Hand-over after the visit to the robotics school

The customer teaches robotics and enters a student team in an indoor competition. They build their own machines and need two a year, one to compete and one for practice. They want a remote-controlled robot that drives in any direction, picks cones and cubes off the floor, and sets them on a rack.

**The task**
- The cone weighs 0.65 kg and is 100 to 130 mm thick where it is held. The soft cube is 240 mm wide and weighs 70 g. Both must stay upright.
- The robot drives up until its padding touches the rack. The farthest place is 1,000 mm behind the rack's front edge, and the piece is held there 1,250 mm above the floor. Getting there from the starting position may take 2 s.
- It reaches 4 m/s within a second and shifts sideways without turning. It crosses cable covers 25 mm high.
- It sees the field's markers ahead and behind.

**The event's rules**
- At the start it stands within its padding's outline and is at most 1,370 mm high. It never reaches more than 1,220 mm beyond its frame.
- It weighs at most 56 kg without battery and padding.
- Padding surrounds it, with its top no more than 190 mm above the floor.
- Power is one 12 V, 18 Ah battery, 181 x 167 x 77 mm, behind a 120 A breaker. All drives stop when the radio link is lost.

**Use**
- It runs about 100 matches a season, 2.5 minutes each, on dry carpet, with hard knocks from other robots.
- It passes an 800 mm door with its padding on.
- The padding changes colour between matches, so it comes off without tools.
- A failed wheel drive is replaced within 15 minutes.

**Money**
Bought parts and outside work should stay below 15,000 euros per robot.

The designer's answer:

**What the rack and the rules demand**

With the padding against the rack, the held piece must be about 1,410 mm ahead of the robot's middle and 1,250 mm up. The robot weighs about 55 kg complete, so reaching 4 m/s in a second takes 55 x 4 = 220 N. A season is 100 x 2.5 minutes, about four hours of running. I can therefore accept open gears and chains loaded above endless-running values.

**Getting out to the last row, and back inside the outline**

1. *Two folding links.* A single arm from a shoulder 130 mm above the floor would need 1,534 mm. Upright it stands 1,664 mm high, and tilted under 1,370 mm it takes 903 mm of floor length, more than the robot has. An elevator gives the height, but needs a second slide for almost 800 mm of reach beyond the frame. Links of 920 and 700 mm reach 1,620 mm and fold to 1,130 mm, harness included.

2. *Two upper-arm tubes, 310 mm apart inside.* The forearm folds between them. Each is 50 x 25 x 2 mm 6061 box. At peak shoulder torque each carries 153 N m, which is 46 MPa across its rivet holes (section modulus 3,350 mm³), a fifth of the alloy's 240 MPa yield.

3. *Chains keep the claw level.* A wrist gear motor like the claw's would add 0.85 kg at the forearm's end, or 5.8 N m at the elbow, and cost more. Four equal 48-tooth sprockets and two light chains do the job instead. The first sprocket is anchored to the chassis, two turn together on the elbow axle, and the last is bolted to the claw.

4. *The elbow motor stays low in the chassis.* Its short chain turns an idling relay on the shoulder axle, and a long chain joins the relay to an equal sprocket on the forearm. The motor thus sets the forearm's angle to the floor, and the shoulder carries the forearm only as a weight at the elbow.

**Driving sideways under a shove**

5. *Four steered wheels.* Fixed wheels can't shift sideways. Wheels with 45-degree rollers can, but push forward with only about 0.7 of their grip. Each of my modules has a 102 mm wheel in a turret on a slim 88.9 x 101.6 mm four-point bearing. The two motors hang beside the wheel, 39 mm above the floor, which clears the cable covers.

6. *Gears.* The modules' large spur gears are hard-anodised 7075 for low mass. The small ones, whose teeth meet most often, are C45 steel; their hardening isn't in the model yet.

**What each axis needs and has**

Link masses are estimates: upper arm 5.0 kg, forearm 2.4 kg, claw 3.1 kg. Motors give 0.38 N m rated and 1.0 N m peak, and I take 85% gearing efficiency.

- *Wheel, 6.86:1.* Needs 220 / 4 x 0.051 = 2.8 N m; has 2.2 rated, 5.8 peak.
- *Steering, 27.4:1.* Needs about 135 N x 0.038 m / 4 = 1.3 N m to scrub the tyre; has 8.8 rated.
- *Shoulder, 180:1, two motors.* Needs (2.5 + 6.15) kg x 9.81 x 0.645 m = 55 N m at full lean; has 116 rated, 306 peak.
- *Elbow, 165:1.* Needs (2.4 x 0.35 + 3.75 x 0.7) x 9.81 = 34 N m; has 53 rated, 140 peak.
- *Fingers, 58:1.* Rated torque is 18.8 N m for the pair, so each presses with 9.4 / 0.168 = 56 N. The cone weighs 6.4 N.

7. *Bearings under the loaded sprockets.* Peak shoulder chain pull is 153 / 0.0546 = 2.8 kN, so a double-row bearing lies under each shoulder sprocket. The elbow chain pulls 140 / 0.0607 = 2.3 kN, through a bearing centred 21.5 mm from the arm tube. That is about 50 N m, or 63 MPa in the 20 mm 7075 axle, which yields at about 500.

8. *Chain tension.* The three short chains are tightened by sliding their gear motors 3 mm either way with a cam. The three long ones have turnbuckles.

**Taking knocks, and quick work between matches**

9. *Frame.* Side and end rails are 25 x 50 x 3 mm box on a 3 mm pan. The 560 x 660 mm frame leaves room for padding within the door's width.

10. *Padding in two halves.* Each has 18 mm plywood, two foam rolls and a cloth cover. Pads pass side hits to the rails and the modules' plates. Two thumb screws hold each half.

11. *Modules slide out.* With the padding off, four screws from below free one. With its leads unplugged it slides 44 mm lengthwise from under the side frame and lifts clear.

**Cables that follow the arm**

12. Each of the twelve motors has its own 40 A branch. One sleeved harness climbs the right arm tube, arches over the elbow and follows the forearm. A 340 mm loop passes the wrist, which draws out at most 255 mm. Two cameras look forward and down, one looks back. Most of the electronics hang inside the side frames, within reach.

**Making two a year**

No mould or die pays at this number.

- Rails, arm tubes, posts: sawn box section, drilled in jigs.
- Pan, gussets, foot plates: laser-cut 6061.
- Module plates, towers, claw plates: milled 6061.
- Hubs, axles, most spacers: turned or ground bar.
- Gears: hobbed. Plate sprockets: routed from 7075.
- Spool, finger cores, claw body, camera brackets: printed PETG.
- Side panels: routed polycarbonate.
- Bought: motors, planetary gearboxes, bevel gears, bearings, chains, treads, electronics except the LED board.

**Assembly**

1. Rivet rails, cross rails and keels to the pan; fit the gyro and battery tray.
2. Build both towers with their gear motors and bolt them to the rails.
3. Thread the arm's pieces onto the two long axles on the bench, and lower the whole between the towers.
4. Fit stops and claw, then close and tension the chains.
5. Add side frames, electronics, top bar and panels.
6. Slide in the modules, then fit battery and padding.

**Check against the brief**

- Off the floor: met in reach; the grip point comes down to 87 mm, ahead of the padding.
- Farthest place: met. Shoulder at 39 degrees and elbow at 110 degrees of travel, within 57 and 150.
- 2 s to get there: to be tested; at its rated 213 degrees/s the elbow takes 0.5 s, plus starting and stopping.
- Pieces upright: to be tested; the chains hold the claw 2 degrees nose-down, but a piece may swing in the grip.
- Grip: to be tested, above all on the cube, where the fingers still splay about 30 degrees each. That needs a friction coefficient above tan 30 = 0.58; if the pads give less, the finger pivots must move apart. They open to about 355 mm at the tips and close to about 75 mm between the pads.
- Start: met, 1,130 mm high of 1,370, and inside the outline: closed fingertips end 318 mm ahead of the middle, the padding 409 mm.
- 1,220 mm reach: not met after a radio loss, otherwise to be tested. The fingertips are 1,158 mm out at the farthest place, but the arm can go further, so the robot controller must limit both joints together, which the model doesn't include so far. It must keep the wrist within 1,160 mm of the robot's middle, and so the fingertips within 1,160 + 372 - 330 = 1,202 mm of the frame. Without brakes this holds only while the joints are driven: an arm that sinks after a radio loss can pass 1,220 mm, and with the shoulder at its stop and the forearm level it reaches 72 + 645 + 700 + 372 - 330 = 1,459 mm. The brakes described below must prevent this.
- 56 kg: about 44 kg estimated; to be weighed.
- Padding: met; it closes all round, with its top at 181 mm of the 190 allowed.
- Battery and breaker: met, 12 V, 18 Ah and 181 x 167 x 77 mm, behind 120 A.
- Radio loss: not met; the controllers stop driving and short the motors' windings, but without brakes a raised arm sinks slowly.
- Door: met, 726 mm through 800.
- 4 m/s within a second: to be tested; gearing gives 4.6 m/s at rated torque.
- Sideways travel: met by the steered wheels.
- Markers: to be tested; two cameras look ahead and one behind.
- Knocks and a season's running: to be tested, after working out the rails' bending in a collision and the load on the gear teeth.
- Cable covers: clearance met under the motors, 39 mm over 25; climbing them is to be tested, as each wheel's bevel gear hangs 17 mm above the floor and must rise with its wheel.
- Padding without tools: met, by four thumb screws; the second set, in the other colour, has still to be added to the model.
- 15-minute drive change: to be tested.
- Cost: not costed; bought parts and outside work must be priced against the 15,000 euros before release. One motor type for eleven of twelve drives, the motorless wrist and the sawn-tube structure serve it.

One risk I don't accept: no joint has a brake, so when the breaker opens, an arm that isn't stowed falls onto its padded stops. Before release, the shoulder and elbow drives need brakes that close when power or the radio link is lost; the model still lacks them. On the motor shafts they must hold 55 / 180 = 0.31 N m for the shoulder and 34 / 165 = 0.21 N m for the elbow, and stop a moving arm besides. Still to be worked out are the torque for that stop, a longer shaft between each motor and its gearbox, as the motors have none at the back, and the brakes' supply and release, as every way of the power hub is taken. The elbow has a hard stop only at its stowed end; it needs another at 150 degrees.

Trade-offs I accept:

- Peak shoulder chain pull is 2.8 / 7.8 = 0.36 of ANSI 35's minimum breaking load.
- Steering also rolls each wheel, by 0.58 turn for each turn of the steering. The controller cancels this with 48 / 12 = 4 turns of the drive motor.
- Chains and gears are unsealed and need cleaning.

design.py (build123d, millimetres) builds the pieces and their assembly, and ends with product, the parts list, where each made piece names the folder of its shop programs. Its other words: bodies: what moves as one, the first standing still; joins: how the copies of a body hold; joints: a tree, each at 0 in the pose drawn; stops: copies that meet at the end of a range; couples: gears, screws, belts and cables; rolls: how it runs on the floor; cables: drawn only; order: each copy with the way it comes from, and how far; show: about six seconds of the product at work; along: threaded on before the wire is fixed; yearly: how many are made in a year; spec: the ratings, loads, sizes and flows of such a product; drives: what moves each axis; tools: tool points with their payload. Part 1 of 5:

FILE: design.py
"""Competition robot: a swerve base, a folding two-link arm whose chains keep the wrist level, and a pinching claw."""

import math
from collections import defaultdict
from contextlib import contextmanager

from build123d import *




def polar(radius, angle, about=(0, 0)):
    return about[0] + radius * math.cos(math.radians(angle)), about[1] + radius * math.sin(math.radians(angle))


def ring_of(radius, count, start=0):
    return [polar(radius, start + 360 * k / count) for k in range(count)]


def bearing_of(a, b):
    """The direction from a to b."""
    return math.degrees(math.atan2(b[1] - a[1], b[0] - a[0]))


def corner_angle(a, b, opposite):
    return math.degrees(math.acos((a * a + b * b - opposite * opposite) / (2 * a * b)))


def chain_centres(links, pitch, large, small):
    """Where a chain just runs taut: two tangents, and the pitches that lie round each sprocket."""
    step, centres = pitch / 2 * (1 / math.sin(math.pi / large) - 1 / math.sin(math.pi / small)), pitch * links / 2
    for _ in range(20):
        lean = math.asin(step / centres)
        centres = pitch * (links - (large + small) / 2 - (large - small) * lean / math.pi) / 2 / math.cos(lean)
    return centres


# ---- Standard sizes
INCH = 25.4
RIVET_D, RIVET_HOLE = 4.8, 4.9
CLEAR = {3: 3.4, 4: 4.5, 5: 5.5, 6: 6.5, 8: 8.5, 10: 10.2}
SMALL_PILOT, SCREW_PILOT = 2.3, 3.3  # for tapping screws of 2.9 and 4.2
LEAD_IN, BOLT_HOLE = 0.4, 5.2  # BOLT_HOLE: a close fit on M5, where bolts carry torque
ACCESS_HOLE, WIDE_ACCESS = 10.5, 12  # let an M5 or M6 head through to a tube's far wall, so that the screw can't crush the tube
STANDOFF_THREAD, FORK_THREAD, HUB_THREAD, PLUG_THREAD, AXLE_THREAD, WRIST_THREAD, STOP_THREAD, BLOCK_THREAD = 12, 13, 11, 8.5, 22, 17, 16, 16  # tapped depths
SHEET_T, PLATE_T, TUBE_WALL = 3, 6, 2
SMALL_TUBE, BIG_TUBE, TUBE_CORNER = 25, 50, 0.5
HUB_CIRCLE = 47.6  # plate sprockets' 1.875 inch circle
HUB_HOLES = ring_of(HUB_CIRCLE / 2, 6)
HUB_PILOT = 36
MOTOR_CIRCLE, MOTOR_PILOT, MOTOR_SHAFT = 50.8, 19.05, 8  # CIM face
MOTOR_D, FALCON_L, NEO_L, MOTOR_SHAFT_L = 60, 81, 58, 22
PILOT_BORE = 19.1
SPLINE_TEETH, SPLINE_ROOT, SPLINE_TIP = 14, 6.5, 7.9  # the Falcon's shaft; its flanks are drawn straight
OUTPUT_HEX, GEARBOX_W, GEARBOX_PILOT, CARRIER_L = 12.7, 58, 22, 25  # half-inch hexagon output
GEARBOX_HOLES = ring_of(MOTOR_CIRCLE / 2, 4)
# Ball bearings: bore, outside, width, flange, flange thickness. The 3804 has two rows and no flange, and stands as far proud as the F6804.
BEARINGS = {"F686": (6, 13, 5, 15, 1.1), "F688": (8, 16, 5, 18, 1.1), "F6800": (10, 19, 5, 21, 1), "F6901": (12, 24, 6, 26.5, 1.5), "F6001": (12, 28, 8, 30.5, 1.5),
            "F6804": (20, 32, 7, 35, 1.5), "3804": (20, 32, 10, 32, 1.5)}
SEAT = {name: round(sizes[1] - 0.01, 2) for name, sizes in BEARINGS.items()}  # a light press
FLANGE = {name: sizes[4] for name, sizes in BEARINGS.items()}
SLIP, LONG_SLIP = 0.02, 0.04  # off a shaft that slides through its bearings, and off the arm's long axles
SPIGOT_HOLE, SPIGOT_D, SPIGOT_BORE = 7, 6.97, 5.2  # reamed holes, and the spigots and dowel sleeves that locate plate on plate round an M5
END_PLAY, WRIST_PLAY, ARM_PLAY = 0.2, 0.4, 0.6  # along an axle, for stacks of a few, a dozen and more pieces
# ANSI chain: pitch, roller, width between plates, width overall, plate height, sprocket thickness
CHAINS = {35: (9.525, 5.08, 4.8, 10.4, 9, 4), 25: (6.35, 3.3, 3.2, 6.8, 5.8, 2.5)}
HEAVY_T, LIGHT_T = CHAINS[35][5], CHAINS[25][5]

FRAME_X, FRAME_Y = 280, 330  # half sizes
RAIL_Z, RAIL_H, RAIL_WALL = 50, 50, 3
RAIL_TOP, PAN_Z = RAIL_Z + RAIL_H, RAIL_Z - SHEET_T
INNER_X, INNER_Y = FRAME_X - SMALL_TUBE, FRAME_Y - SMALL_TUBE
RAIL_X, RAIL_Y = FRAME_X - SMALL_TUBE / 2, FRAME_Y - SMALL_TUBE / 2
RAIL_SHORT = 115  # rails end this far from the corners
MODULE_BOLTS, BUMPER_SCREW, MODULE_REACH = (125, 150), 137.5, 160  # from the corners
MODULE_SLIDE = 44  # lengthwise, out from under the sill; then a module lifts clear
SIDE_RIVETS, END_RIVETS, CROSS_RIVETS, KEEL_RIVETS = (-125, -75, 40, 85), (-50, 0, 50), (-220, -110, 0, 110, 220), (-280, -225, -120, -35)
CROSS_YS, LOW_TOP = (5, 107), RAIL_Z + SMALL_TUBE
KEEL_X, KEEL_ENDS = 69.5, (-INNER_Y, CROSS_YS[0] - BIG_TUBE / 2)
BRACKET_L, BRACKET_HOLE, BRACKET_PITCH = 44, 15, 26
BRACKET_HOLES = [(s * BRACKET_PITCH / 2, BRACKET_HOLE) for s in (-1, 1)]
BATTERY, BATTERY_Y, TRAY_T, TRAY_H, TRAY_L, STRAP_W, STRAP_Y = (181, 167, 77), 218.5, 2, 24, 160, 25, 185
TRAY_HALF = BATTERY[0] / 2 + 2  # the tray and the rails at its ends take the largest 18 Ah case, 183 x 170
TRAY_RIVETS = [(x, y) for x in (-55, 55) for y in (-55, 55)]
CUSHION, CUSHION_Z = (150, 19, INNER_Y - BATTERY_Y - BATTERY[1] / 2), 14  # foam, as the battery squeezes it
GYRO_AT, GYRO_EARS = (0, -255), [(-27, 0), (27, 0)]
POCKET_PITCH, POCKET_WEB = 60, 8
SADDLE, SADDLE_WALL, SADDLE_L = 28, 1.5, 12  # inside, for a loom of motor leads
LOOM_Y, LOOM_X, LOOM_SADDLES, TOWER_SADDLES = 115, 238.5, (-100, 100), (-119, 56)

# ---- Swerve module, about its steering axis with the frame's corner toward +x +y
MODULE_IN = 66
MODULE_X, MODULE_Y = FRAME_X - MODULE_IN, FRAME_Y - MODULE_IN
MODULE_RAIL = MODULE_IN - SMALL_TUBE / 2
WHEEL_D, WHEEL_W, TREAD_T, WHEEL_RECESS, WHEEL_WEB = 102, 38, 5, 4, 6
WHEEL_Z, WHEEL_FACE = WHEEL_D / 2, WHEEL_W / 2 - WHEEL_RECESS
WHEEL_SCREWS, BEVEL_REGISTER = ring_of(21, 3, 60), 66
FORK_X, FORK_T, FORK_SCREW_Y, FORK_TOP, WHEEL_AXLE_D = 30, 10, 19, 94, 10
FORK_SCREWS = [(sx * (FORK_X + FORK_T / 2), sy * FORK_SCREW_Y) for sx in (-1, 1) for sy in (-1, 1)]
DOWEL_INTO, AXLE_SHORT = (3, 5), 0.5  # a dowel sleeve's depth in the fork and in the turret gear; the wheel axle's ends lie inside the forks
RING_BORE, RING_D, RING_W = 88.9, 101.6, 6.35  # KA035XP0
RING_SHOULDERS, RING_SCREWS = (94, 98), ring_of(54.6, 3, 105) + [polar(54.6, 45)]
MAIN_T = 8
MAIN_TOP = RAIL_TOP + MAIN_T
GEAR_W, FINE, COARSE, SHIFT = 8, 1.25, 1.5, 0.3  # face width, modules, profile shift
STEER_Z, SECOND_Z, FIRST_Z, MOTOR_PLATE_Z, TOP_PLATE_Z = 110, 121, 132, 120, 148
TURRET_TOP, FIRST_TOP = STEER_Z + GEAR_W, FIRST_Z + GEAR_W
TURRET_TEETH, STEER_SHAFT_TEETH, STEER_GEAR_TEETH, STEER_PINION_TEETH = 92, 12, 50, 14
DRIVE_PINION_TEETH, IDLER_TEETH, DOUBLE_TEETH, SECOND_TEETH, BEVEL_TEETH = 12, 42, (48, 28), 16, (15, 45)
STEER_RATIO = TURRET_TEETH / STEER_SHAFT_TEETH * STEER_GEAR_TEETH / STEER_PINION_TEETH
DRIVE_RATIO = DOUBLE_TEETH[0] / DRIVE_PINION_TEETH * SECOND_TEETH / DOUBLE_TEETH[1] * BEVEL_TEETH[1] / BEVEL_TEETH[0]
BEVEL_X, BEVEL_FACE = COARSE * (DOUBLE_TEETH[1] + SECOND_TEETH) / 2, 9
STEER_SHAFT_R = FINE * (TURRET_TEETH + STEER_SHAFT_TEETH) / 2
IDLER_R = FINE * (DOUBLE_TEETH[0] + IDLER_TEETH) / 2
MOTOR_R = IDLER_R + FINE * (IDLER_TEETH + DRIVE_PINION_TEETH) / 2
MOTOR_SWING = corner_angle(MOTOR_R, STEER_SHAFT_R, FINE * (STEER_GEAR_TEETH + STEER_PINION_TEETH) / 2)
STEER_MOTOR_ANGLE, DRIVE_MOTOR_ANGLE = 270 - MOTOR_SWING, 180 + MOTOR_SWING
STEER_SHAFT_AT, IDLER_AT = (0, -STEER_SHAFT_R), polar(IDLER_R, DRIVE_MOTOR_ANGLE)
STEER_MOTOR_AT, DRIVE_MOTOR_AT = polar(MOTOR_R, STEER_MOTOR_ANGLE), polar(MOTOR_R, DRIVE_MOTOR_ANGLE)
MOTOR_SCREWS = [polar(MOTOR_CIRCLE / 2, a + turn, polar(MOTOR_R, a)) for a in (STEER_MOTOR_ANGLE, DRIVE_MOTOR_ANGLE) for turn in (-90, 90)]
SIDE_POSTS, CORNER_POST, POST_D = [(30, -90), (-90, 30)], (52, 52), 10
MODULE_RAIL_BOLTS = [at for s in MODULE_BOLTS for at in ((MODULE_RAIL, MODULE_IN - s), (MODULE_IN - s, MODULE_RAIL))]
MODULE_SEATS = [(MODULE_RAIL, MODULE_IN - BUMPER_SCREW), (MODULE_IN - BUMPER_SCREW, MODULE_RAIL)]
HEAD_SINK, LONG_SPIGOT, SHORT_SPIGOT = 3, 4.5, 2.8  # the heads under the main plate are sunk, to slide over the rails
ENCODER_SCREWS = ring_of(19, 2, 135)
STEER_HEX, BEVEL_HEX = 9.5, 8
MODULES = {"rear left": (1, 1, 0), "rear right": (-1, 1, 90), "front right": (-1, -1, 180), "front left": (1, -1, 270)}

# ---- Arm
SHOULDER = (-72, 130)  # y, z
UPPER_L, UPPER_LEAN = 920, 12.5
FORE_L, FORE_LEAN = 700, 6
CLAW_DROOP = 2
ELBOW = polar(UPPER_L, 90 - UPPER_LEAN, SHOULDER)
WRIST = polar(FORE_L, 270 - FORE_LEAN, ELBOW)
ARM_X = 155  # inner faces of the upper-arm tubes
ARM_OUT = ARM_X + SMALL_TUBE
AXLE_D, SPACER_D, SPACER_BORE, ARM_FLANGE = 20, 25, 20.2, FLANGE["F6804"]
FOOT_R, FOOT_H, FOOT_PLATE_H, TUBE_OVER = 38, 50, 165, 25
FOOT_RIVETS = [(y, 63 + k * INCH / 2) for y in (-INCH / 2, INCH / 2) for k in range(8)]
PLUG_W = BIG_TUBE - 2 * TUBE_WALL - 0.2
SHOULDER_RANGE, ELBOW_RANGE = 57, 150
SHOULDER_TEETH, ELBOW_TEETH, RELAY_TEETH, WRIST_TEETH, SMALL_TEETH = 36, 40, 44, 48, 12
SHOULDER_BOX, ELBOW_BOX, CLAW_BOX = 60, 45, 25  # planetary ratios
SHOULDER_HUB_T, SHOULDER_SPIGOT = 12, (31.95, 8)
SHOULDER_SPROCKET_X = ARM_OUT + SHEET_T + SHOULDER_HUB_T
TOWER_X, GEARBOX_PLATE_X = 209, 177
SHOULDER_DRIVE = (SHOULDER[0] + chain_centres(52, CHAINS[35][0], SHOULDER_TEETH, SMALL_TEETH), SHOULDER[1])
ELBOW_DRIVE = polar(chain_centres(52, CHAINS[35][0], RELAY_TEETH, SMALL_TEETH), 193, SHOULDER)
POST_SPREAD, POST_BOSS = (32, 42), 8
GEARBOX_POSTS = [(SHOULDER_DRIVE[0] + sy * POST_SPREAD[0], SHOULDER_DRIVE[1] + sz * POST_SPREAD[1]) for sy, sz in ((-1, -1), (1, -1), (1, 1), (-1, 1))]
# Each short chain is tensioned by sliding its gear motor in slots, pushed by a cam; the travel is more than a half link's worth
TAKE_UP, CAM_D, CAM_TAIL = 3, 24, 26  # either way
SHOULDER_CAM = (SHOULDER_DRIVE[0] - POST_SPREAD[0] - POST_BOSS - CAM_D / 2, SHOULDER_DRIVE[1])
ELBOW_CAM = (ELBOW_DRIVE[0] + GEARBOX_W / 2 + CAM_D / 2, ELBOW_DRIVE[1])
TOWER_BLOCKS, BLOCK_W, BLOCK_ROWS = (-115, 56), 20, (-14, 14)
BLOCK_L = INNER_X - TOWER_X - PLATE_T
TOWER_BOLTS = [(y, RAIL_Z + RAIL_H / 2 + z) for y in TOWER_BLOCKS for z in BLOCK_ROWS]
# Stops: the stowed arm lies on two pads, and at full reach the heels of its foot blocks meet two more on the cross rail
STOP_UP, STOP_W, STOP_PAD_T, STOP_FOOT, STOP_SCREWS = 85, 20, 8, 60, (12, 48)
HEEL_R, HEEL_DROP, HEEL_PAD_Z = 8, 60, 64
HEEL_PAD_Y = CROSS_YS[0] - BIG_TUBE / 2
BUFFER_X, BUFFER_T, BUFFER_H = 4, 20, 24  # the stowed forearm's buffer, which meets the top bar before the harness can
READ_R, READ_T, READ_L, ENCODER_RING, RING_SINK = 35, 6, 30, (64, 76, 4), 1
READ_ANGLE, READ_SCREWS, LEAD_HOLE = 245, [(0, -11), (0, 11)], 13
DRIVE_PLATE_X = -KEEL_X - SMALL_TUBE / 2 - PLATE_T
DRIVE_PLATE_BOLTS = [(y, RAIL_Z + SMALL_TUBE / 2) for y in (-195, -145)]
HUB_FLANGE_D, HUB_FLANGE_T, HUB_PLUG_L, HUB_SCREW_IN = 76, 16, 24, 7
CROSS_END, ANCHOR_END, ANCHOR_L = -117, 122, 90
GRID = [HUB_SCREW_IN + k * INCH for k in range(4)]  # rivet columns, from the hub's flange
ANCHOR_ROWS, ANCHOR_FOOT_Z = (-INCH / 2, 0, INCH / 2), LOW_TOP + SMALL_TUBE / 2
ANCHOR_RIVETS, ANCHOR_SCREWS = [(-s, z) for s in GRID[1:] for z in ANCHOR_ROWS], [(-HUB_SCREW_IN, z) for z in ANCHOR_ROWS]
ANCHOR_TOP_IN = 18
ANCHOR_TOP_SCREWS = [(-ANCHOR_TOP_IN, y) for y in ANCHOR_ROWS[::2]]
ANCHOR_BOLTS = [(KEEL_X, SHOULDER[0] + y) for y in (-13, 13)]
ELBOW_SPROCKET_X = CROSS_END - HUB_FLANGE_T - HEAVY_T
RELAY_SPROCKET_X = -102
RELAY_HUB_L = RELAY_SPROCKET_X - ELBOW_SPROCKET_X - HEAVY_T
FORE_CHAIN_X, UPPER_CHAIN_X = 58, ANCHOR_END + HUB_FLANGE_T  # inner faces of the light sprockets
SPOOL_L, SPOOL_LOBE = UPPER_CHAIN_X - FORE_CHAIN_X - LIGHT_T, 19
CROSS_RIVETS_FORE = [(CROSS_END + s, z) for s in GRID[1:] for z in (-INCH / 2, INCH / 2)]
CROSS_SCREWS = [(CROSS_END + HUB_SCREW_IN, z) for z in (-INCH / 2, INCH / 2)]
FORE_RIVETS = [(x, -38 - k * INCH) for x in (-INCH / 2, INCH / 2) for k in range(8)]
BLOCK_BOLTS = [(x, z) for x in (-11, 11) for z in (-16, 16)]
GUSSET_L = 230
WRIST_RIVETS = [(y, z) for y in (-16, 16) for z in (35, 61)] + [(0, 48)]  # from the wrist's axis
WRIST_AXLE_D, WRIST_SPACER_D = 12, 16
ELBOW_WASHER, WRIST_WASHER, WIDE_WASHER, SHIM, THIN_SHIM = (8.4, 24, 2), (8.4, 16, 1.6), (5.3, 15, 1.2), (12, 18, 0.5), (10, 16, 0.5)  # bore, outside, thickness
CONTROLLER_Z, FORE_TIES = -555, (-521, -589)
HARNESS_D, CLIP_BASE = 12, 1.5
HARNESS_Y = BIG_TUBE / 2 + CLIP_BASE + HARNESS_D / 2  # behind a tube's middle
ARM_CLIPS = [(-ARM_X - SMALL_TUBE / 2, HARNESS_Y, s) for s in (620, 880)]
FORE_CLIPS = [(-14, HARNESS_Y, z) for z in (-300, -450)]
PANEL_CLIP = (8, 359)  # y, z; takes the harness's pull off the hub
ARM_TAPE, TAPE_W, TAPE_T = 180, 24, 0.4

# ---- Claw, about the wrist's axis
CHEEK_X, CLAW_H, CLAW_BACK = 32, 28, -40
CLAW_IN = CLAW_H - PLATE_T
CLAW_TEETH, CLAW_PINION_TEETH = 42, 18
PIVOT_X, PIVOT_Y, LOBE_R = COARSE * CLAW_TEETH / 2, -124, 38
CLAW_DRIVE = polar(COARSE * (CLAW_TEETH + CLAW_PINION_TEETH) / 2, 125, (PIVOT_X, PIVOT_Y))
PIVOTS = [(PIVOT_X, PIVOT_Y), (-PIVOT_X, PIVOT_Y)]
CLAW_BOLTS = [(-22, -53), (22, -53), (0, -155)]
CHEEK_BOLTS = [(y, z) for y in (-46, -66) for z in (-16, 16)]
CLAW_GEAR_Z, CLAW_GEAR_W, FINGER_Z, FINGER_H, FINGER_PLATE_T, FINGER_HEX = -20, 11, -6, 26, 2.5, 12
COVER_Z, COVER_T, COVER_SCREWS = CLAW_GEAR_Z + CLAW_GEAR_W + 0.75, 1.5, [(-27, -79), (27, -79)]
FINGER_L, FINGER_OPEN, FINGER_TIP, FINGER_IN, FINGER_OUT = 233, 41, 14, 6, 34
FINGER_MID = (FINGER_IN + FINGER_OUT) / 2
SKID_SCREWS, SENSOR_SCREWS = [(62, FINGER_MID), (105, FINGER_MID)], [(150, FINGER_MID), (186, FINGER_MID)]
FINGER_SCREWS = [*SKID_SCREWS, *SENSOR_SCREWS, (FINGER_L, 0)]
TIE_MOUNT, PLATE_MOUNT_AT, FINGER_MOUNT_AT = (19, 4.5), (4, -130), (77, 21)
PAD_ENDS, PAD_T, SKID_T = (60, 203), 3, 12
TIP_WRAP, TIP_WRAP_T, FINGER_TIE = (-135, 60), 0.8, 130
SENSOR_U, SENSOR_H, SENSOR_D, SENSOR_FOOT = (SENSOR_SCREWS[0][0] + SENSOR_SCREWS[1][0]) / 2, 18, 18, 3
SENSOR_WALL, SENSOR_NOSE, SENSOR_NUT_T, SENSOR_LENS_T = 10, -10, 4, 2

# ---- Side frames and top bar
SILL_Z, SILL_FRONT, POST_Y, POST_TOP = MAIN_TOP + 0.5, -212, 179.5, 741
SILL_TOP, SILL_MID, SIDE_BACK = SILL_Z + SMALL_TUBE, SILL_Z + SMALL_TUBE / 2, POST_Y + SMALL_TUBE / 2
SLOPE, SLOPE_FOOT, SLOPE_L = 30, (-197, SILL_TOP), 705
SLOPE_HOLES = [30 + 2 * INCH * k for k in range(14)]
POST_HOLES = [160 + 2 * INCH * k for k in range(12)]
TAB_RIVETS, TAB_T = (668, 680, 692), 2


def on_slope(s, forward=0):
    return polar(forward, 180 - SLOPE, polar(s, 90 - SLOPE, SLOPE_FOOT))


# A gusset on each face ties the slope, and the post, to the sill and on down to the rail
GUSSET_BOLTS, GUSSET_BOLT_Z, GUSSET_EDGE, GUSSET_TOP = (140, 156), 85, 10, 180
SLOPE_FOOT_HOLES, POST_FOOT_HOLES = [SLOPE_HOLES[0] + s for s in (-12, 0, 12)], [POST_HOLES[0] + z for z in (-12, 0, 12)]
FRONT_SILL_RIVETS, REAR_SILL_RIVETS = (-195, -165, -GUSSET_BOLTS[0]), (GUSSET_BOLTS[0], 160, POST_Y)
FRONT_GUSSET = [(y, SILL_MID) for y in FRONT_SILL_RIVETS] + [on_slope(s) for s in SLOPE_FOOT_HOLES]
REAR_GUSSET = [(y, SILL_MID) for y in REAR_SILL_RIVETS] + [(POST_Y, z) for z in POST_FOOT_HOLES]
FRONT_BOLTS, REAR_BOLTS = ([(end * y, GUSSET_BOLT_Z) for y in GUSSET_BOLTS] for end in (-1, 1))
GUSSET_NEAR, GUSSET_FAR, GUSSET_UP_SLOPE = GUSSET_BOLTS[0] - GUSSET_EDGE, GUSSET_BOLTS[1] + GUSSET_EDGE, SLOPE_FOOT_HOLES[-1] + 8
TOP_GUSSET = [(POST_Y, POST_HOLES[9]), (POST_Y, POST_HOLES[10]), on_slope(SLOPE_HOLES[12]), on_slope(SLOPE_HOLES[11])]
BOARD_RIVETS = [(POST_Y, POST_HOLES[1]), (POST_Y, POST_HOLES[8]), on_slope(SLOPE_HOLES[9]), on_slope(SLOPE_HOLES[2])]
PANEL_SILL_RIVETS = [(-60, SILL_MID), (60, SILL_MID)]
PANEL_RIVETS = PANEL_SILL_RIVETS + [(POST_Y, POST_HOLES[k]) for k in (2, 6, 10)] + [on_slope(SLOPE_HOLES[k]) for k in (1, 5, 10)]
PANEL_TOP = 778
BOARD_X = INNER_X - SHEET_T
BAR_AT, BAR_HALF, SLEEVE_W, SLEEVE_X = (168, 758.5), 250, 35, 177
BAR_SCREW_X, REAR_SCREW_X, PLUG_SCREW_Z, BAR_TIES = 215, 36, 730, (-120, 138)
CAMERA, CAMERA_AT, CAMERA_TILT, CAMERA_BACK = (92, 50, 22), (229, 152, 847), 26.5, 8
CAMERA_SCREWS = [(x, y) for x in (-40, 40) for y in (-19, 19)]
REAR_CAMERA_Z, REAR_SLEEVE = 760, 52
LAMP_X, LAMP_Z, LAMP_HOLE, LAMP_RIVETS = 106, 798, 22.3, (-10, 10)  # 22 mm panel lamp
LED_PITCH, LED_W = 33.3, 12
STRIPS = {"Left": (1, 16, 650), "Right": (-1, 15, 585)}  # side, LEDs, the topmost one's place on the slope
STRIP_PLUG = (8, LED_W, 7)  # it keeps the leads off the tube
STRIP_FEEDS = {"Left": -(STRIPS["Left"][1] - 1) * LED_PITCH - 8, "Right": 6.5}  # from the topmost LED
SLOPE_TIES = {1: (72,), -1: (172, 335)}
TAPES = (76, 612)  # on the right slope
TIE_T, TIE_W, TIE_HOLE = 1.2, 4.8, 6
# Electronics on the side boards: side, (y, z), size along y and z, height, screws
DEVICES = {
    "Power hub": (-1, (100, 418), (111, 226), 40, [(y, z) for y in (-44, 44) for z in (-106, 106)]),
    "Main breaker": (-1, (100, 258), (74, 48), 38, [(-28, -14), (28, 14)]),
    "Battery socket": (-1, (-15, 272), (37, 48), 16, [(-9.5, 0), (9.5, 0)]),
    "Robot controller": (1, (75, 298), (146, 144), 32, [(y, z) for y in (-66, 66) for z in (-65, 65)]),
    "Network switch": (1, (122, 411), (62, 66), 22, [(0, -28), (0, 28)]),
    "Radio": (1, (88, 490), (116, 74), 30, [(-64, -10), (64, -10)]),
    "Voltage regulator": (1, (-34, 277), (56, 52), 20, [(0, -32), (0, 32)]),
}
EAR_T = 4
LED_BOARD_AT, LED_BOARD, LED_BOARD_T, LED_BOARD_LIFT = (42, 410), (64, 48), 1.6, 5
LED_BOARD_HOLES = [(x, y) for x in (-27, 27) for y in (-19, 19)]

# ---- Bumpers
BUMPER_X, BUMPER_Y, BUMPER_Z, BUMPER_H = 286, 332, 50, 130  # the boards' inner faces
PLY_T, ROLL_D, ROLL_BORE, CLOTH_T, CLOTH_LIPS = 18, 58, 20, 1, (20, 66)  # the cloth squeezes the 2.5 inch rolls
BUMPER_T = PLY_T + ROLL_D
CAP_L, CAP_R, CLOTH_EDGE_R = 13, 10, 12
STRAP_LEG, STRAP_T, STRAP_H = 70, 2, 80
STRAP_SCREWS = [(25, -22), (52, 22)]
HANGER, HANGER_X, HANGER_Y = (25, 40, 36), FRAME_X - BUMPER_SCREW, BUMPER_Y - CLOTH_T
HANGER_SCREWS, HANGER_HOLE = [(x, 30) for x in (-12, 12)], 7  # the wide hole takes up the plywood's tolerance
# Pads hand a side hit straight to the rail and the modules' plates; a tongue between rail and sill carries the board when it is lifted or trodden on
BEARER, BEARER_T = (80, 28), BUMPER_X - FRAME_X
BEARERS = [(end * y, z) for end in (-1, 1) for y, z in ((50, RAIL_TOP - BEARER[1] / 2), (275, RAIL_TOP - 1))]
TONGUE, TONGUE_SCREWS, BUMPER_SLIDE = (12, 8, 200), (-80, 0, 80), 12
TONGUE_Z = RAIL_TOP + TONGUE[1] / 2
PILOT, CLOTH_HOLE = 2.8, 5
END_STAPLES, SIDE_STAPLES = (50, 230), (-250, 10, 250)

# ---- Drives: a 12 V brushless motor gives 0.38 N m at 22 A, about 1 N m at its 55 A limit
MOTOR_RATED, MOTOR_PEAK, MOTOR_RPM, NEO_RPM, GEARING = 0.38, 1.0, 5860, 4850, 0.85  # the speeds are those at the rated torque
SHOULDER_RATIO = SHOULDER_BOX * SHOULDER_TEETH / SMALL_TEETH
ELBOW_RATIO = ELBOW_BOX * RELAY_TEETH / SMALL_TEETH
CLAW_RATIO = CLAW_BOX * CLAW_TEETH / CLAW_PINION_TEETH
# Gear motors: gearbox and motor length; from the face, where the output's hexagon begins and ends; its journal's diameter and end
GEAR_MOTORS = {"Shoulder": (73, FALCON_L, 4, 36, (12, 45)), "Elbow": (60, FALCON_L, 4, 22, None), "Claw": (60, NEO_L, 37, 48, (12, 56))}

SIDES = {-1: "right", 1: "left"}
X, Y, Z = Vector(1, 0, 0), Vector(0, 1, 0), Vector(0, 0, 1)
UP = (Align.CENTER, Align.CENTER, Align.MIN)


# ---------------------------------------------------------------- sketches and features


def wrap(*circles):
    """The face inside a band drawn anticlockwise round circles (x, y, r); r = 0 is a corner, r < 0 a hollow."""
    pairs = list(zip(circles, circles[1:] + circles[:1]))
    normals = [bearing_of(a, b) - math.degrees(math.acos((a[2] - b[2]) / math.dist(a[:2], b[:2]))) for a, b in pairs]
    edges = []
    for k, (a, b) in enumerate(pairs):
        before, after = normals[k - 1], normals[k]
        if a[2]:
            sweep = (after - before) % 360 if a[2] > 0 else -((before - after) % 360)
            edges.append(Edge.make_three_point_arc(*(polar(a[2], before + sweep * f, a) for f in (0, 0.5, 1))))
        edges.append(Edge.make_line(polar(a[2], after, a), polar(b[2], after, b)))
    return Face(Wire(edges))


def rounded(corners, radius=0):
    """A polygon, anticlockwise, with rounded corners: (x, y) or (x, y, its own radius)."""
    circles = []
    for before, at, after in zip(corners[-1:] + corners[:-1], corners, corners[1:] + corners[:1]):
        r = at[2] if len(at) > 2 else radius
        turn = (bearing_of(at, after) - bearing_of(before, at) + 180) % 360 - 180
        r = math.copysign(r, turn)
        circles.append((*polar(r / math.cos(math.radians(turn / 2)), bearing_of(before, at) + turn / 2 + 90, at), r))
    return wrap(*circles)


def oblong(x0, x1, y0, y1, radius=0):
    return rounded([(x0, y0), (x1, y0), (x1, y1), (x0, y1)], radius)


def centred(width, height, radius=0):
    return oblong(-width / 2, width / 2, -height / 2, height / 2, radius)


def disc(d, at=(0, 0)):
    return Face(Wire.make_circle(d / 2, Plane((*at, 0))))


def slot(d, at):
    """Along x, for the chains' take-up."""
    return wrap((at[0] - TAKE_UP, at[1], d / 2), (at[0] + TAKE_UP, at[1], d / 2))


def annulus(bore, outside):
    return Face(disc(outside).outer_wire(), [disc(bore).outer_wire()])


def spline_corners(play=0):
    root, tip = SPLINE_ROOT / 2 + play, SPLINE_TIP / 2 + play
    tooth = [(root, -0.5 - play), (tip, -0.25 - play), (tip, 0.25 + play), (root, 0.5 + play)]
    return [polar(math.hypot(*at), bearing_of((0, 0), at) + 360 * k / SPLINE_TEETH) for k in range(SPLINE_TEETH) for at in tooth]


def hexagon(flats):
    return rounded(ring_of(flats / math.sqrt(3), 6))


def facing(way, at=(0, 0, 0), turn=0):
    """A place whose z points along way; its x lies along x, or along y if way does."""
    return Plane(at, Y if abs(way.X) > 0.9 else X, way).location * Rot(0, 0, turn)


ACROSS, ALONG = facing(X), facing(-Y)  # sketches in (y, z) and in (x, z)


def slab(face, z0, z1, mode=Mode.ADD, on=Location()):
    extrude(on * Pos(0, 0, z0) * face, z1 - z0, dir=Plane(on).z_dir, mode=mode)


def pocket(face, z0, z1, on=Location()):
    slab(face, z0, z1, Mode.SUBTRACT, on)


def holes(d, points, z=0, depth=None, on=Location()):
    """Through holes, or ones that reach depth from the face at z."""
    with Locations(*[on * Pos(*at, z) for at in points]):
        Hole(d / 2, depth)


def half_section(profile):
    return ALONG * Face(Wire.make_polygon(profile))


def seat(d, points, z0, z1):
    """A bored seat from face to face, with a lead-in at both ends."""
    r = d / 2
    section = half_section([(0, z0), (r + LEAD_IN, z0), (r, z0 + LEAD_IN), (r, z1 - LEAD_IN), (r + LEAD_IN, z1), (0, z1)])
    for at in points:
        revolve(Pos(*at) * section, Axis((*at, 0), Z), mode=Mode.SUBTRACT)


def stepped(start, *steps, edge=LEAD_IN):
    """The outline (r, z) of a turned piece from steps (diameter, up to z), with both ends chamfered."""
    points, z = [], start
    for d, end in steps:
        points += [(d / 2, z), (d / 2, end)]
        z = end
    if not edge:
        return points
    (r0, z0), (r1, z1) = points[0], points[-1]
    return [(r0 - edge, z0), (r0, z0 + edge), *points[1:-1], (r1, z1 - edge), (r1 - edge, z1)]


def turned(outline, mode=Mode.ADD):
    revolve(half_section([(0, outline[0][1]), *outline, (0, outline[-1][1])]), Axis.Z, mode=mode)


def box_section(width, height, wall):
    return Face(centred(width, height, TUBE_CORNER).outer_wire(), [centred(width - 2 * wall, height - 2 * wall).outer_wire()])


def box_tube(width, height, start, end, wall=TUBE_WALL):
    """Along x: width is along y, height along z."""
    slab(box_section(width, height, wall), start, end, on=ACROSS)


def tip_diameter(module, teeth, shift=0):
    return module * (teeth + 2 + 2 * shift)


BACKLASH = 0.08  # off each gear's tooth


def gear_outline(module, teeth, shift=0):
    """Involute teeth of 20 degrees, one of them on +x."""
    pitch, pressure = module * teeth / 2, math.radians(20)
    base, tip, root = pitch * math.cos(pressure), tip_diameter(module, teeth, shift) / 2, pitch - module * (1.25 - shift)

    def half(r):
        roll = math.acos(min(base / r, 1))
        thick = module * (math.pi / 2 + 2 * shift * math.tan(pressure)) - BACKLASH
        return math.degrees(thick / (2 * pitch) + math.tan(pressure) - pressure - math.tan(roll) + roll)

    radii, step, edges = (root + 0.3 * module, (root + tip) / 2 + 0.15 * module, tip), 360 / teeth, []
    for a in (k * step for k in range(teeth)):
        rising, falling = [polar(r, a - half(r)) for r in radii], [polar(r, a + half(r)) for r in radii[::-1]]
        crest = [rising[-1], polar(tip, a), falling[0]]
        gap = [falling[-1], polar(root, a + step / 2), polar(radii[0], a + step - half(radii[0]))]
        edges += [Edge.make_three_point_arc(*points) for points in (rising, crest, falling, gap)]
    return Face(Wire(edges))


def meshed(angle, teeth, toward, mate_teeth):
    """How a mate that lies in the direction toward is turned, when the first gear is turned by angle."""
    return toward + 180 + 180 / mate_teeth + (toward - angle) * teeth / mate_teeth


def bevel_teeth(teeth, mate_teeth, widths, back):
    """Straight bevel teeth about the apex at the origin, on a body that reaches down to z = back. widths: half a tooth at root and tip, in modules."""
    cone, reach = math.atan2(teeth, mate_teeth), COARSE * math.hypot(teeth, mate_teeth) / 2
    toe = 1 - BEVEL_FACE / reach

    def point(height, across=0):
        return Vector(reach * math.sin(cone) + COARSE * height * math.cos(cone), COARSE * across, COARSE * height * math.sin(cone) - reach * math.cos(cone))

    flank = [(-1.5, widths[0]), (0, 0.72), (0.95, widths[1])]
    heel = [point(h, -w) for h, w in flank] + [point(h, w) for h, w in flank[::-1]]
    root, inner = point(-1.25), point(-1.25) * toe
    turned([(root.X, back), (root.X, root.Z), (inner.X, inner.Z)])
    tooth = Solid.make_loft([Wire.make_polygon([v * f for v in heel]) for f in (0.995, toe + 0.005)], ruled=True)
    add([tooth.rotate(Axis.Z, 360 * k / teeth) for k in range(teeth)])


def pitch_radius(chain, teeth):
    return CHAINS[chain][0] / 2 / math.sin(math.pi / teeth)


def sprocket_outline(chain, teeth):
    """Roller seats, one of them on +x, and flanks struck from the neighbouring seat."""
    pitch, roller = CHAINS[chain][:2]
    seat_r, step, edges = roller / 2 + 0.06, 360 / teeth, []
    seats = ring_of(pitch_radius(chain, teeth), teeth)
    for k, (a, b) in enumerate(zip(seats, seats[1:] + seats[:1])):
        way = bearing_of(a, b)
        hollow = [polar(seat_r, k * step + 180 + s * (90 - step / 2), a) for s in (1, 0, -1)]
        rising = [polar(pitch - seat_r, way + 180 + t, b) for t in (0, 12, 24)]
        falling = [polar(pitch - seat_r, way - t, a) for t in (24, 12, 0)]
        edges += [Edge.make_three_point_arc(*hollow), Edge.make_three_point_arc(*rising), Edge.make_line(rising[-1], falling[0]), Edge.make_three_point_arc(*falling)]
    return Face(Wire(edges))


def roller_chain(chain, first, second, turnbuckle=None):
    """A closed chain round two sprockets (x, y, teeth, turn). turnbuckle: (run, distance from the run's start); run 0 leaves the first sprocket, anticlockwise."""
    pitch, roller, inner, overall, height, _ = CHAINS[chain]
    wheels = [(*w[:2], pitch_radius(chain, w[2]), *w[2:]) for w in (first, second)]
    normals = [bearing_of(a, b) - math.degrees(math.acos((a[2] - b[2]) / math.dist(a[:2], b[:2]))) for a, b in (wheels, wheels[::-1])]
    wraps = []
    for k, (x, y, r, teeth, turn) in enumerate(wheels):
        start, step = normals[k - 1], 360 / teeth
        end = start + (normals[k] - start) % 360
        wraps.append([polar(r, turn + n * step, (x, y)) for n in range(math.ceil((start - turn) / step), math.floor((end - turn) / step) + 1)])
    pins = []
    for k in (0, 1):
        a, b = wraps[k][-1], wraps[k - 1][0]
        links = round(math.dist(a, b) / pitch)
        pins += wraps[k] + [polar(math.dist(a, b) * n / links, bearing_of(a, b), a) for n in range(1, links)]
    rims = [[], []]
    for before, at, after in zip(pins[-1:] + pins[:-1], pins, pins[1:] + pins[:1]):
        waist = ((at[0] + after[0]) / 2, (at[1] + after[1]) / 2)
        for rim, side in zip(rims, (-90, 90)):
            rim += [polar(height / 2, bearing_of(before, after) + side, at), polar(height / 3, bearing_of(at, after) + side, waist)]
    plates = Face(Wire.make_polygon(rims[0]), [Wire.make_polygon(rims[1])])
    with BuildPart() as piece:
        with Locations(*pins):
            Cylinder(roller / 2, inner)
        extrude([Pos(0, 0, z) * plates for z in (-overall / 2, inner / 2)], (overall - inner) / 2, dir=Z)
        if turnbuckle:
            a, b = wraps[turnbuckle[0]][-1], wraps[turnbuckle[0] - 1][0]
            slab(hexagon(overall + 1), turnbuckle[1] - 17, turnbuckle[1] + 17, on=Pos(*a) * Rot(0, 0, bearing_of(a, b)) * ACROSS)
    return piece.part


def band(circles, thickness):
    """The section of a tie or strap drawn round circles."""
    return Face(wrap(*[(x, y, r + thickness) for x, y, r in circles]).outer_wire(), [wrap(*circles).outer_wire()])


# ---------------------------------------------------------------- standard parts

BUTTON_HEADS = {3: (5.7, 1.65, 2), 4: (7.6, 2.2, 2.5), 5: (9.5, 2.75, 3), 6: (10.5, 3.3, 4), 8: (14, 4.4, 5), 10: (17.5, 5.5, 6)}  # head, height, key
LOCK_NUTS = {4: (7, 3.2, 5), 5: (8, 4.7, 6.2)}  # flats, hexagon, overall
PAN_HEADS = {2.9: (5.5, 2.4), 4.2: (8, 3.5)}


def make_screw(d, length):
    head, height, key = BUTTON_HEADS[d]
    with BuildPart() as piece:
        with BuildSketch(Plane.XZ):
            with BuildLine():
                Polyline((0.22 * head, height), (0, height), (0, -length), (0.38 * d, -length), (d / 2, 0.12 * d - length), (d / 2, 0), (head / 2, 0), (head / 2, 0.15 * height))
                ThreePointArc((head / 2, 0.15 * height), (0.39 * head, 0.66 * height), (0.22 * head, height))
            make_face()
        revolve(axis=Axis.Z)
        pocket(hexagon(key), 0.4 * height, height)
    return piece.part


def make_cap_screw(length):
    """M5, where button heads aren't sold so long."""
    with BuildPart() as piece:
        turned([(1.9, -length), (2.5, 0.6 - length), (2.5, 0), (4.25, 0), (4.25, 4.5), (3.85, 5)])
        pocket(hexagon(4), 2.25, 5)
    return piece.part


def make_tapping_screw(d, length):
    head, height = PAN_HEADS[d]
    with BuildPart() as piece:
        turned([(0.1 * d, -length), (d / 2, 0.8 * d - length), (d / 2, 0), (head / 2, 0), (head / 2, 0.58 * height), (0.32 * head, height)])
        for size in ((0.5 * head, 0.1 * head), (0.1 * head, 0.5 * head)):
            pocket(centred(*size), height / 2, height)
    return piece.part


def make_nut(d):
    flats, high, overall = LOCK_NUTS[d]
    with BuildPart() as piece:
        slab(hexagon(flats), 0, high)
        turned([(0.47 * flats, high), (0.4 * flats, overall)])
        holes(d, [(0, 0)])
    return piece.part


THUMB_SCREW_L = 10
SHEET_NUTS = {3: (4.2, 6.3, 1.5), 4: (5.4, 7.9, 2), 5: (6.4, 8.7, 2)}  # shank, body, height


def make_thumb_screw():
    with BuildPart() as piece:
        turned(stepped(-THUMB_SCREW_L, (5, 0), (10, 7.5), (20, 11.5)))
    return piece.part


def make_sheet_nut(d):
    """Pressed into a wall's back, so that a screw from the front is all that is needed."""
    shank, body, height = SHEET_NUTS[d]
    with BuildPart() as piece:
        turned(stepped(-0.9, (shank, 0), (body, height), edge=0))
        holes(d, [(0, 0)])
    return piece.part


def make_set_screw():
    with BuildPart() as piece:
        turned([(1.55, -5), (2, -4.5), (2, 0)])
        pocket(hexagon(2), -2, 0)
    return piece.part


def make_rivet(grip):
    """A blind rivet as set."""
    with BuildPart() as piece:
        r = RIVET_D / 2
        turned([(r, -grip - 3.5), (3.4, -grip - 1.5), (3.4, -grip), (r, -grip), (r, 0), (4.75, 0), (4.75, 0.3), (3.4, 1.1), (1.3, 1.5)])
        holes(2.2, [(0, 0)], 1.5, 2)
    return piece.part


def make_ring(bore, outside, thickness):
    with BuildPart() as piece:
        slab(disc(outside), 0, thickness)
        holes(bore, [(0, 0)])
    return piece.part


def make_e_clip():
    with BuildPart() as piece:
        slab(disc(12), 0, 0.7)
        holes(6, [(0, 0)])
        pocket(rounded([(0, -2.55), (2, -2.55), (7, -2.2), (7, 2.2), (2, 2.55), (0, 2.55)]), 0, 0.7)
    return piece.part


def make_magnet():
    with BuildPart() as piece:
        turned(stepped(0, (6, 3), edge=0.15))
    return piece.part


def make_staple():
    with BuildPart() as piece:
        slab(rounded([(-5.3, -9), (-4.6, -9), (-4.6, 0), (4.6, 0), (4.6, -9), (5.3, -9), (5.3, 0.5), (-5.3, 0.5)]), -0.6, 0.6, on=ALONG)
    return piece.part


def ball_track(bore, outside, z0, z1, play=0):
    r, middle, ball = (bore + 0.32 * (outside - bore)) / 2 + play, (z0 + z1) / 2, 0.12 * (outside - bore)
    return [(r, z0), (r, middle - ball), (r + ball, middle), (r, middle + ball), (r, z1)]


def outer_race(bore, outside, z0, z1):
    """The inside of an outer ring, with its sunk shields."""
    rim, track = (bore + 0.72 * (outside - bore)) / 2, ball_track(bore, outside, z0 + 0.4, z1 - 0.4, 0.08)
    return [(rim, z0), (rim, z0 + 0.4), *track, (rim, z1 - 0.4), (rim, z1)]


def inner_ring(bore, outside, z0, z1):
    with BuildPart() as piece:
        turned(ball_track(bore, outside, z0, z1))
        holes(bore, [(0, 0)])
    return piece.part


def make_inner_ring(name):
    """The flange's underside is z = 0."""
    bore, outside, width, _, flange = BEARINGS[name]
    return inner_ring(bore, outside, flange - width, flange)


def make_outer_ring(name):
    bore, outside, width, flange_d, flange = BEARINGS[name]
    with BuildPart() as piece:
        turned(stepped(flange - width, *[(outside, 0)] * (flange_d > outside), (flange_d, flange), edge=0.2))
        turned(outer_race(bore, outside, flange - width, flange), Mode.SUBTRACT)
    return piece.part


def make_turret_inner_ring():
    return inner_ring(RING_BORE, RING_D, 0, RING_W)


def make_turret_outer_ring():
    with BuildPart() as piece:
        turned(stepped(0, (RING_D, RING_W), edge=0.2))
        turned(outer_race(RING_BORE, RING_D, 0, RING_W), Mode.SUBTRACT)
    return piece.part


# ---------------------------------------------------------------- frame


def rail(half, rivets):
    """A rail on the frame's edge, about its middle, with the modules' bolt holes."""
    box_tube(SMALL_TUBE, RAIL_H, RAIL_SHORT - half, half - RAIL_SHORT, RAIL_WALL)
    holes(CLEAR[5], [(side * (half - s), 0) for side in (-1, 1) for s in MODULE_BOLTS])
    holes(RIVET_HOLE, [(x, 0) for x in rivets], -RAIL_H / 2, RAIL_WALL + 1)


def make_left_side_rail():
    with BuildPart() as piece:
        rail(FRAME_Y, SIDE_RIVETS)
        side_wall = Pos(0, 0, -RAIL_Z - RAIL_H / 2) * ALONG
        holes(CLEAR[5], FRONT_BOLTS + REAR_BOLTS, on=side_wall)
        holes(CLEAR[6], TOWER_BOLTS, on=side_wall)
        holes(WIDE_ACCESS, TOWER_BOLTS, SMALL_TUBE / 2, RAIL_WALL + 1, on=side_wall)
        holes(RIVET_HOLE, [(y + s * BRACKET_PITCH / 2, BRACKET_HOLE) for y in CROSS_YS for s in (-1, 1)], on=ALONG)
    return piece.part


def make_right_side_rail():
    with BuildPart() as piece:
        add(make_left_side_rail())
        mirror(about=Plane.XZ, mode=Mode.REPLACE)
    return piece.part


def make_end_rail():
    with BuildPart() as piece:
        rail(FRAME_X, END_RIVETS)
    return piece.part


def make_cross_rail():
    with BuildPart() as piece:
        box_tube(BIG_TUBE, SMALL_TUBE, -INNER_X, INNER_X)
        holes(RIVET_HOLE, [(x, 0) for x in CROSS_RIVETS], -SMALL_TUBE / 2, TUBE_WALL + 1)
        holes(RIVET_HOLE, [(side * (INNER_X - BRACKET_HOLE), s * BRACKET_PITCH / 2) for side in (-1, 1) for s in (-1, 1)], SMALL_TUBE / 2, TUBE_WALL + 1)
    return piece.part


def make_keel():
    with BuildPart() as piece:
        box_tube(SMALL_TUBE, SMALL_TUBE, *KEEL_ENDS)
        holes(RIVET_HOLE, [(y, 0) for y in KEEL_RIVETS], -SMALL_TUBE / 2, TUBE_WALL + 1)
        holes(CLEAR[5], [(y, 0) for _, y in ANCHOR_BOLTS])
        holes(CLEAR[5], [(y, 0) for y, _ in DRIVE_PLATE_BOLTS], on=ALONG)
        holes(ACCESS_HOLE, [(y, 0) for y, _ in DRIVE_PLATE_BOLTS], SMALL_TUBE / 2, TUBE_WALL + 1, on=ALONG)
    return piece.part


def angle_bar(width, height, length):
    """Along x, with its legs toward +y and +z."""
    slab(rounded([(0, 0), (width, 0), (width, SHEET_T), (SHEET_T, SHEET_T), (SHEET_T, height), (0, height)]), -length / 2, length / 2, on=ACROSS)


def make_rail_bracket():
    with BuildPart() as piece:
        angle_bar(SMALL_TUBE, SMALL_TUBE, BRACKET_L)
        holes(RIVET_HOLE, BRACKET_HOLES)
        holes(RIVET_HOLE, BRACKET_HOLES, on=ALONG)
    return piece.part


def module_place(name):
    sx, sy, turn = MODULES[name]
    return Pos(sx * MODULE_X, sy * MODULE_Y) * Rot(0, 0, turn)


def pan_rivets():
    """Where the pan is riveted, by grip."""
    edge = [(s * RAIL_X, y) for s in (-1, 1) for y in SIDE_RIVETS] + [(x, s * RAIL_Y) for s in (-1, 1) for x in END_RIVETS]
    inner = [(x, y) for x in CROSS_RIVETS for y in CROSS_YS] + [(s * KEEL_X, y) for s in (-1, 1) for y in KEEL_RIVETS]
    return {SHEET_T + RAIL_WALL: edge, SHEET_T + TUBE_WALL: inner}


def pan_pockets():
    """Diamonds in the bays between rails, keels and fittings."""
    bays = [(-57, 57, -235, -20), (-205, -82, -140, -20), (82, 205, -140, -20), (-205, 205, 30, 82), (-45, 45, 132, 305)]
    reach, centres = POCKET_PITCH / 2 - POCKET_WEB / math.sqrt(2), []
    for x0, x1, y0, y1 in bays:
        nx, ny = (max(int((b - a - 2 * reach) / POCKET_PITCH * 2), 0) for a, b in ((x0, x1), (y0, y1)))
        centres += [((x0 + x1 + (i - nx / 2) * POCKET_PITCH) / 2, (y0 + y1 + (j - ny / 2) * POCKET_PITCH) / 2) for i in range(nx + 1) for j in range(ny + 1) if (i + j) % 2 == 0]
    return [rounded([polar(reach, 90 * k, at) for k in range(4)], 4) for at in centres]

def make_floor_pan():
    """Its corners are open, so that a module's wheel and motors can slide out lengthwise."""
    end, out, r = MODULE_IN - RAIL_SHORT, MODULE_IN + 4, MOTOR_D / 2 + 2
    slid = (DRIVE_MOTOR_AT[0], DRIVE_MOTOR_AT[1] + MODULE_SLIDE)
    opening = wrap((out, out, 0), (end, out, 0), (end - 4, slid[1] + r + 4, -4), (*slid, r), (*DRIVE_MOTOR_AT, r), (*STEER_MOTOR_AT, r), (40, end - 4, -4), (out, end, 0))
    left = [Pos(MODULE_X, MODULE_Y) * opening]
    left += [left[0].mirror(Plane.XZ)]
    with BuildPart() as piece:
        slab(centred(2 * FRAME_X, 2 * FRAME_Y), 0, SHEET_T)
        extrude(left + [corner.mirror(Plane.YZ) for corner in left], SHEET_T, dir=Z, mode=Mode.SUBTRACT)
        for name in MODULES:
            holes(CLEAR[5], MODULE_RAIL_BOLTS, on=module_place(name))
        slots = [Pos(side * (TRAY_HALF + TRAY_T + 2), STRAP_Y) * centred(4, STRAP_W + 4, 1) for side in (-1, 1)]
        extrude(pan_pockets() + slots, SHEET_T, dir=Z, mode=Mode.SUBTRACT)
        holes(RIVET_HOLE, sum(pan_rivets().values(), []) + [(x, y + BATTERY_Y) for x, y in TRAY_RIVETS])
        holes(CLEAR[5], ANCHOR_BOLTS)
        holes(CLEAR[4], [(GYRO_AT[0] + x, GYRO_AT[1] + y) for x, y in GYRO_EARS])
    return piece.part


TRAY_BEND = 2


def make_battery_tray():
    """A floor with a wall turned up on each side; the cross rail and the end rail close its ends."""
    r, half, out = TRAY_BEND, TRAY_HALF, TRAY_HALF + TRAY_T
    section = [(-out, 0, r + TRAY_T), (out, 0, r + TRAY_T), (out, TRAY_H), (half, TRAY_H), (half, TRAY_T, r), (-half, TRAY_T, r), (-half, TRAY_H), (-out, TRAY_H)]
    with BuildPart() as piece:
        slab(rounded(section), -TRAY_L / 2, TRAY_L / 2, on=ALONG)
        holes(RIVET_HOLE, TRAY_RIVETS)
    return piece.part


BATTERY_PAD_T = 2
BATTERY_Z = RAIL_Z + TRAY_T + BATTERY_PAD_T
BLADE, TERMINAL_X, TERMINAL_Y, TERMINAL_Z = (12, 14, 3), 76, 9 - BATTERY[1] / 2, BATTERY[2] - 9


def make_battery_pad():
    with BuildPart() as piece:
        slab(centred(BATTERY[0] - 11, BATTERY[1] - 11, 5), 0, BATTERY_PAD_T)
        holes(12, TRAY_RIVETS)
    return piece.part


def make_battery_cushion():
    with BuildPart() as piece:
        slab(centred(*CUSHION[:2]), 0, CUSHION[2])
    return piece.part


def make_battery():
    w, l, h = BATTERY
    with BuildPart() as piece:
        slab(centred(w, h, 3), -l / 2, l / 2, on=Pos(0, 0, h / 2) * ALONG)
        for side in (-1, 1):
            pocket(Pos(side * TERMINAL_X, 0) * oblong(-15, 15, -l / 2, 16 - l / 2), h - 24, h)
            slab(Pos(side * TERMINAL_X, TERMINAL_Y) * centred(*BLADE[:2]), TERMINAL_Z - BLADE[2], TERMINAL_Z)
    return piece.part


def make_terminal_boot():
    """About the middle of the blade's upper face; it grips the blade, and the lead leaves upward."""
    w, l, t = BLADE
    with BuildPart() as piece:
        slab(oblong(-10, 10, -l / 2 - 2, l / 2 - 0.5, 2), -t - 4, 8)
        pocket(oblong(-w / 2, w / 2, -l / 2, l / 2), 0.1 - t, -0.1)
        holes(8, [(0, 0)], 8, 8.5)
    return piece.part


def make_battery_strap():
    """Round the battery and the tray, and under the pan."""
    top, wall = BATTERY_Z + BATTERY[2] - 3, TRAY_HALF + TRAY_T - 0.1
    half = [(wall, PAN_Z + 0.1, 0.1), (wall + 0.1, RAIL_Z + TRAY_H, 0.1), (BATTERY[0] / 2 - 3, top, 3)]
    circles = half + [(-x, z, r) for x, z, r in half[::-1]]
    with BuildPart() as piece:
        slab(band(circles, 1), -STRAP_W / 2, STRAP_W / 2, on=ALONG)
        slab(centred(36, STRAP_W + 6, 3), top + 3.5, top + 9)  # buckle
    return piece.part


def make_wire_saddle():
    """The loom runs along y, and is pressed in through the slit on top."""
    out = SADDLE + 2 * SADDLE_WALL
    with BuildPart() as piece:
        slab(centred(out, SADDLE_L), 0, SADDLE_WALL)
        slab(rounded([(-out / 2, 0), (out / 2, 0), (out / 2, out, 4), (-out / 2, out, 4)]), -3, 3, on=ALONG)
        pocket(Pos(0, out / 2) * centred(SADDLE, SADDLE, 2.5), -3, 3, ALONG)
        pocket(centred(2, SADDLE_L), out / 2, out)
    return piece.part


def eared_box(size, height, ears, radius=4):
    """The case of a bought unit, with flat ears for its screws."""
    slab(centred(*size, radius), 0, height)
    for at in ears:
        slab(wrap((*at, 6), (at[0] * 0.6, at[1] * 0.6, 6)), 0, EAR_T)
    holes(10, ears, height + EAR_T, height)
    holes(CLEAR[4], ears)


def make_gyro():
    with BuildPart() as piece:
        eared_box((42, 44), 13, GYRO_EARS)
    return piece.part


# ---------------------------------------------------------------- swerve module; pieces are drawn at their height above the floor


def make_main_plate():
    edge, end, inner = MODULE_IN, MODULE_IN - MODULE_REACH, MODULE_IN - SMALL_TUBE
    relief = MOTOR_D / 2 + 1
    arm = [(edge - 4, end + 4, 4), (inner + 2, end - 4, -4), (*SIDE_POSTS[0], 8.5), (3, -75, 6)]
    outline = wrap((edge - 8, edge - 8, 8), *[(y, x, r) for x, y, r in arm], (*DRIVE_MOTOR_AT, -relief), (*polar(56, 225), 6), (*STEER_MOTOR_AT, -relief), *arm[::-1])
    with BuildPart() as piece:
        slab(outline, RAIL_TOP, MAIN_TOP)
        pocket(disc(RING_D), RAIL_TOP, RAIL_TOP + RING_W)
        holes(RING_SHOULDERS[1], [(0, 0)], MAIN_TOP)
        seat(SEAT["F686"], [STEER_SHAFT_AT], RAIL_TOP, MAIN_TOP)
        holes(5, [*RING_SCREWS, *MODULE_RAIL_BOLTS, *MODULE_SEATS], MAIN_TOP)
        holes(CLEAR[5], [CORNER_POST], MAIN_TOP)
        holes(SPIGOT_HOLE, SIDE_POSTS, MAIN_TOP)
        holes(ACCESS_HOLE, SIDE_POSTS, RAIL_TOP, HEAD_SINK)
    return piece.part


def make_motor_plate():
    a, b = SIDE_POSTS
    outline = wrap((*b, 6), (*DRIVE_MOTOR_AT, 31), (*STEER_MOTOR_AT, 31), (*a, 6), (10, -56, 5), (0, 0, -48), (-56, 10, 5))
    top = MOTOR_PLATE_Z + PLATE_T
    with BuildPart() as piece:
        slab(outline, MOTOR_PLATE_Z, top)
        seat(PILOT_BORE, [STEER_MOTOR_AT, DRIVE_MOTOR_AT], MOTOR_PLATE_Z, top)
        seat(CENTRE_D, [IDLER_AT], MOTOR_PLATE_Z, top)
        holes(SPIGOT_HOLE, SIDE_POSTS, top)
        holes(CLEAR[5], MOTOR_SCREWS, top)
        holes(14, [STEER_SHAFT_AT], top)
    return piece.part


def make_top_plate():
    a, b = SIDE_POSTS
    outline = wrap((*CORNER_POST, 8), (0, 46, 12), (-36, 44, -8), (*b, 6), (*DRIVE_MOTOR_AT, 22), (*STEER_MOTOR_AT, 22), (*a, 6), (44, -36, -8), (46, 0, 12))
    windows = [[(10, 28), (28, 10), (46, 16), (44, 44), (16, 46)], [(-14, -30), (-30, -14), (-50, -36), (-72, -46), (-46, -72), (-22, -52)],
               [(-70, 20), (-78, -14), (-30, -2), (-30, 26)], [(26, -30), (-2, -30), (-4, -48), (24, -62)]]
    top = TOP_PLATE_Z + PLATE_T
    with BuildPart() as piece:
        slab(outline, TOP_PLATE_Z, top)
        for corners in windows:
            pocket(rounded(corners, 4), TOP_PLATE_Z, top)
        seat(SEAT["F688"], [STEER_SHAFT_AT], TOP_PLATE_Z, top)
        seat(CENTRE_D, [IDLER_AT], TOP_PLATE_Z, top)
        holes(SPIGOT_HOLE, SIDE_POSTS, top)
        holes(CLEAR[5], [CORNER_POST], top)
        holes(10, [(0, 0)], top)
        holes(3, ENCODER_SCREWS, top)
    return piece.part


TURRET_BASE = stepped(FORK_TOP, (RING_SHOULDERS[0], RAIL_TOP), (RING_BORE, MAIN_TOP))
WHEEL_SLOT = (41, 60, 4)


def make_turret_base():
    with BuildPart() as piece:
        turned(TURRET_BASE)
        pocket(centred(*WHEEL_SLOT), FORK_TOP, MAIN_TOP)
        seat(SEAT["F6800"], [(BEVEL_X, 0)], FORK_TOP, MAIN_TOP)
        holes(SPIGOT_HOLE, FORK_SCREWS, MAIN_TOP)
    return piece.part


TURRET_GEAR = (FINE, TURRET_TEETH, -SHIFT)
TURRET_GEAR_BLANK = stepped(RAIL_TOP + RING_W, (RING_SHOULDERS[0], STEER_Z), (tip_diameter(*TURRET_GEAR), TURRET_TOP), edge=0)
TURRET_WINDOWS, TURRET_WINDOW_D, RING_PLAY, CENTRE_D = [(0, -27), (0, 27), (-28, 0)], 24, 0.17, 8
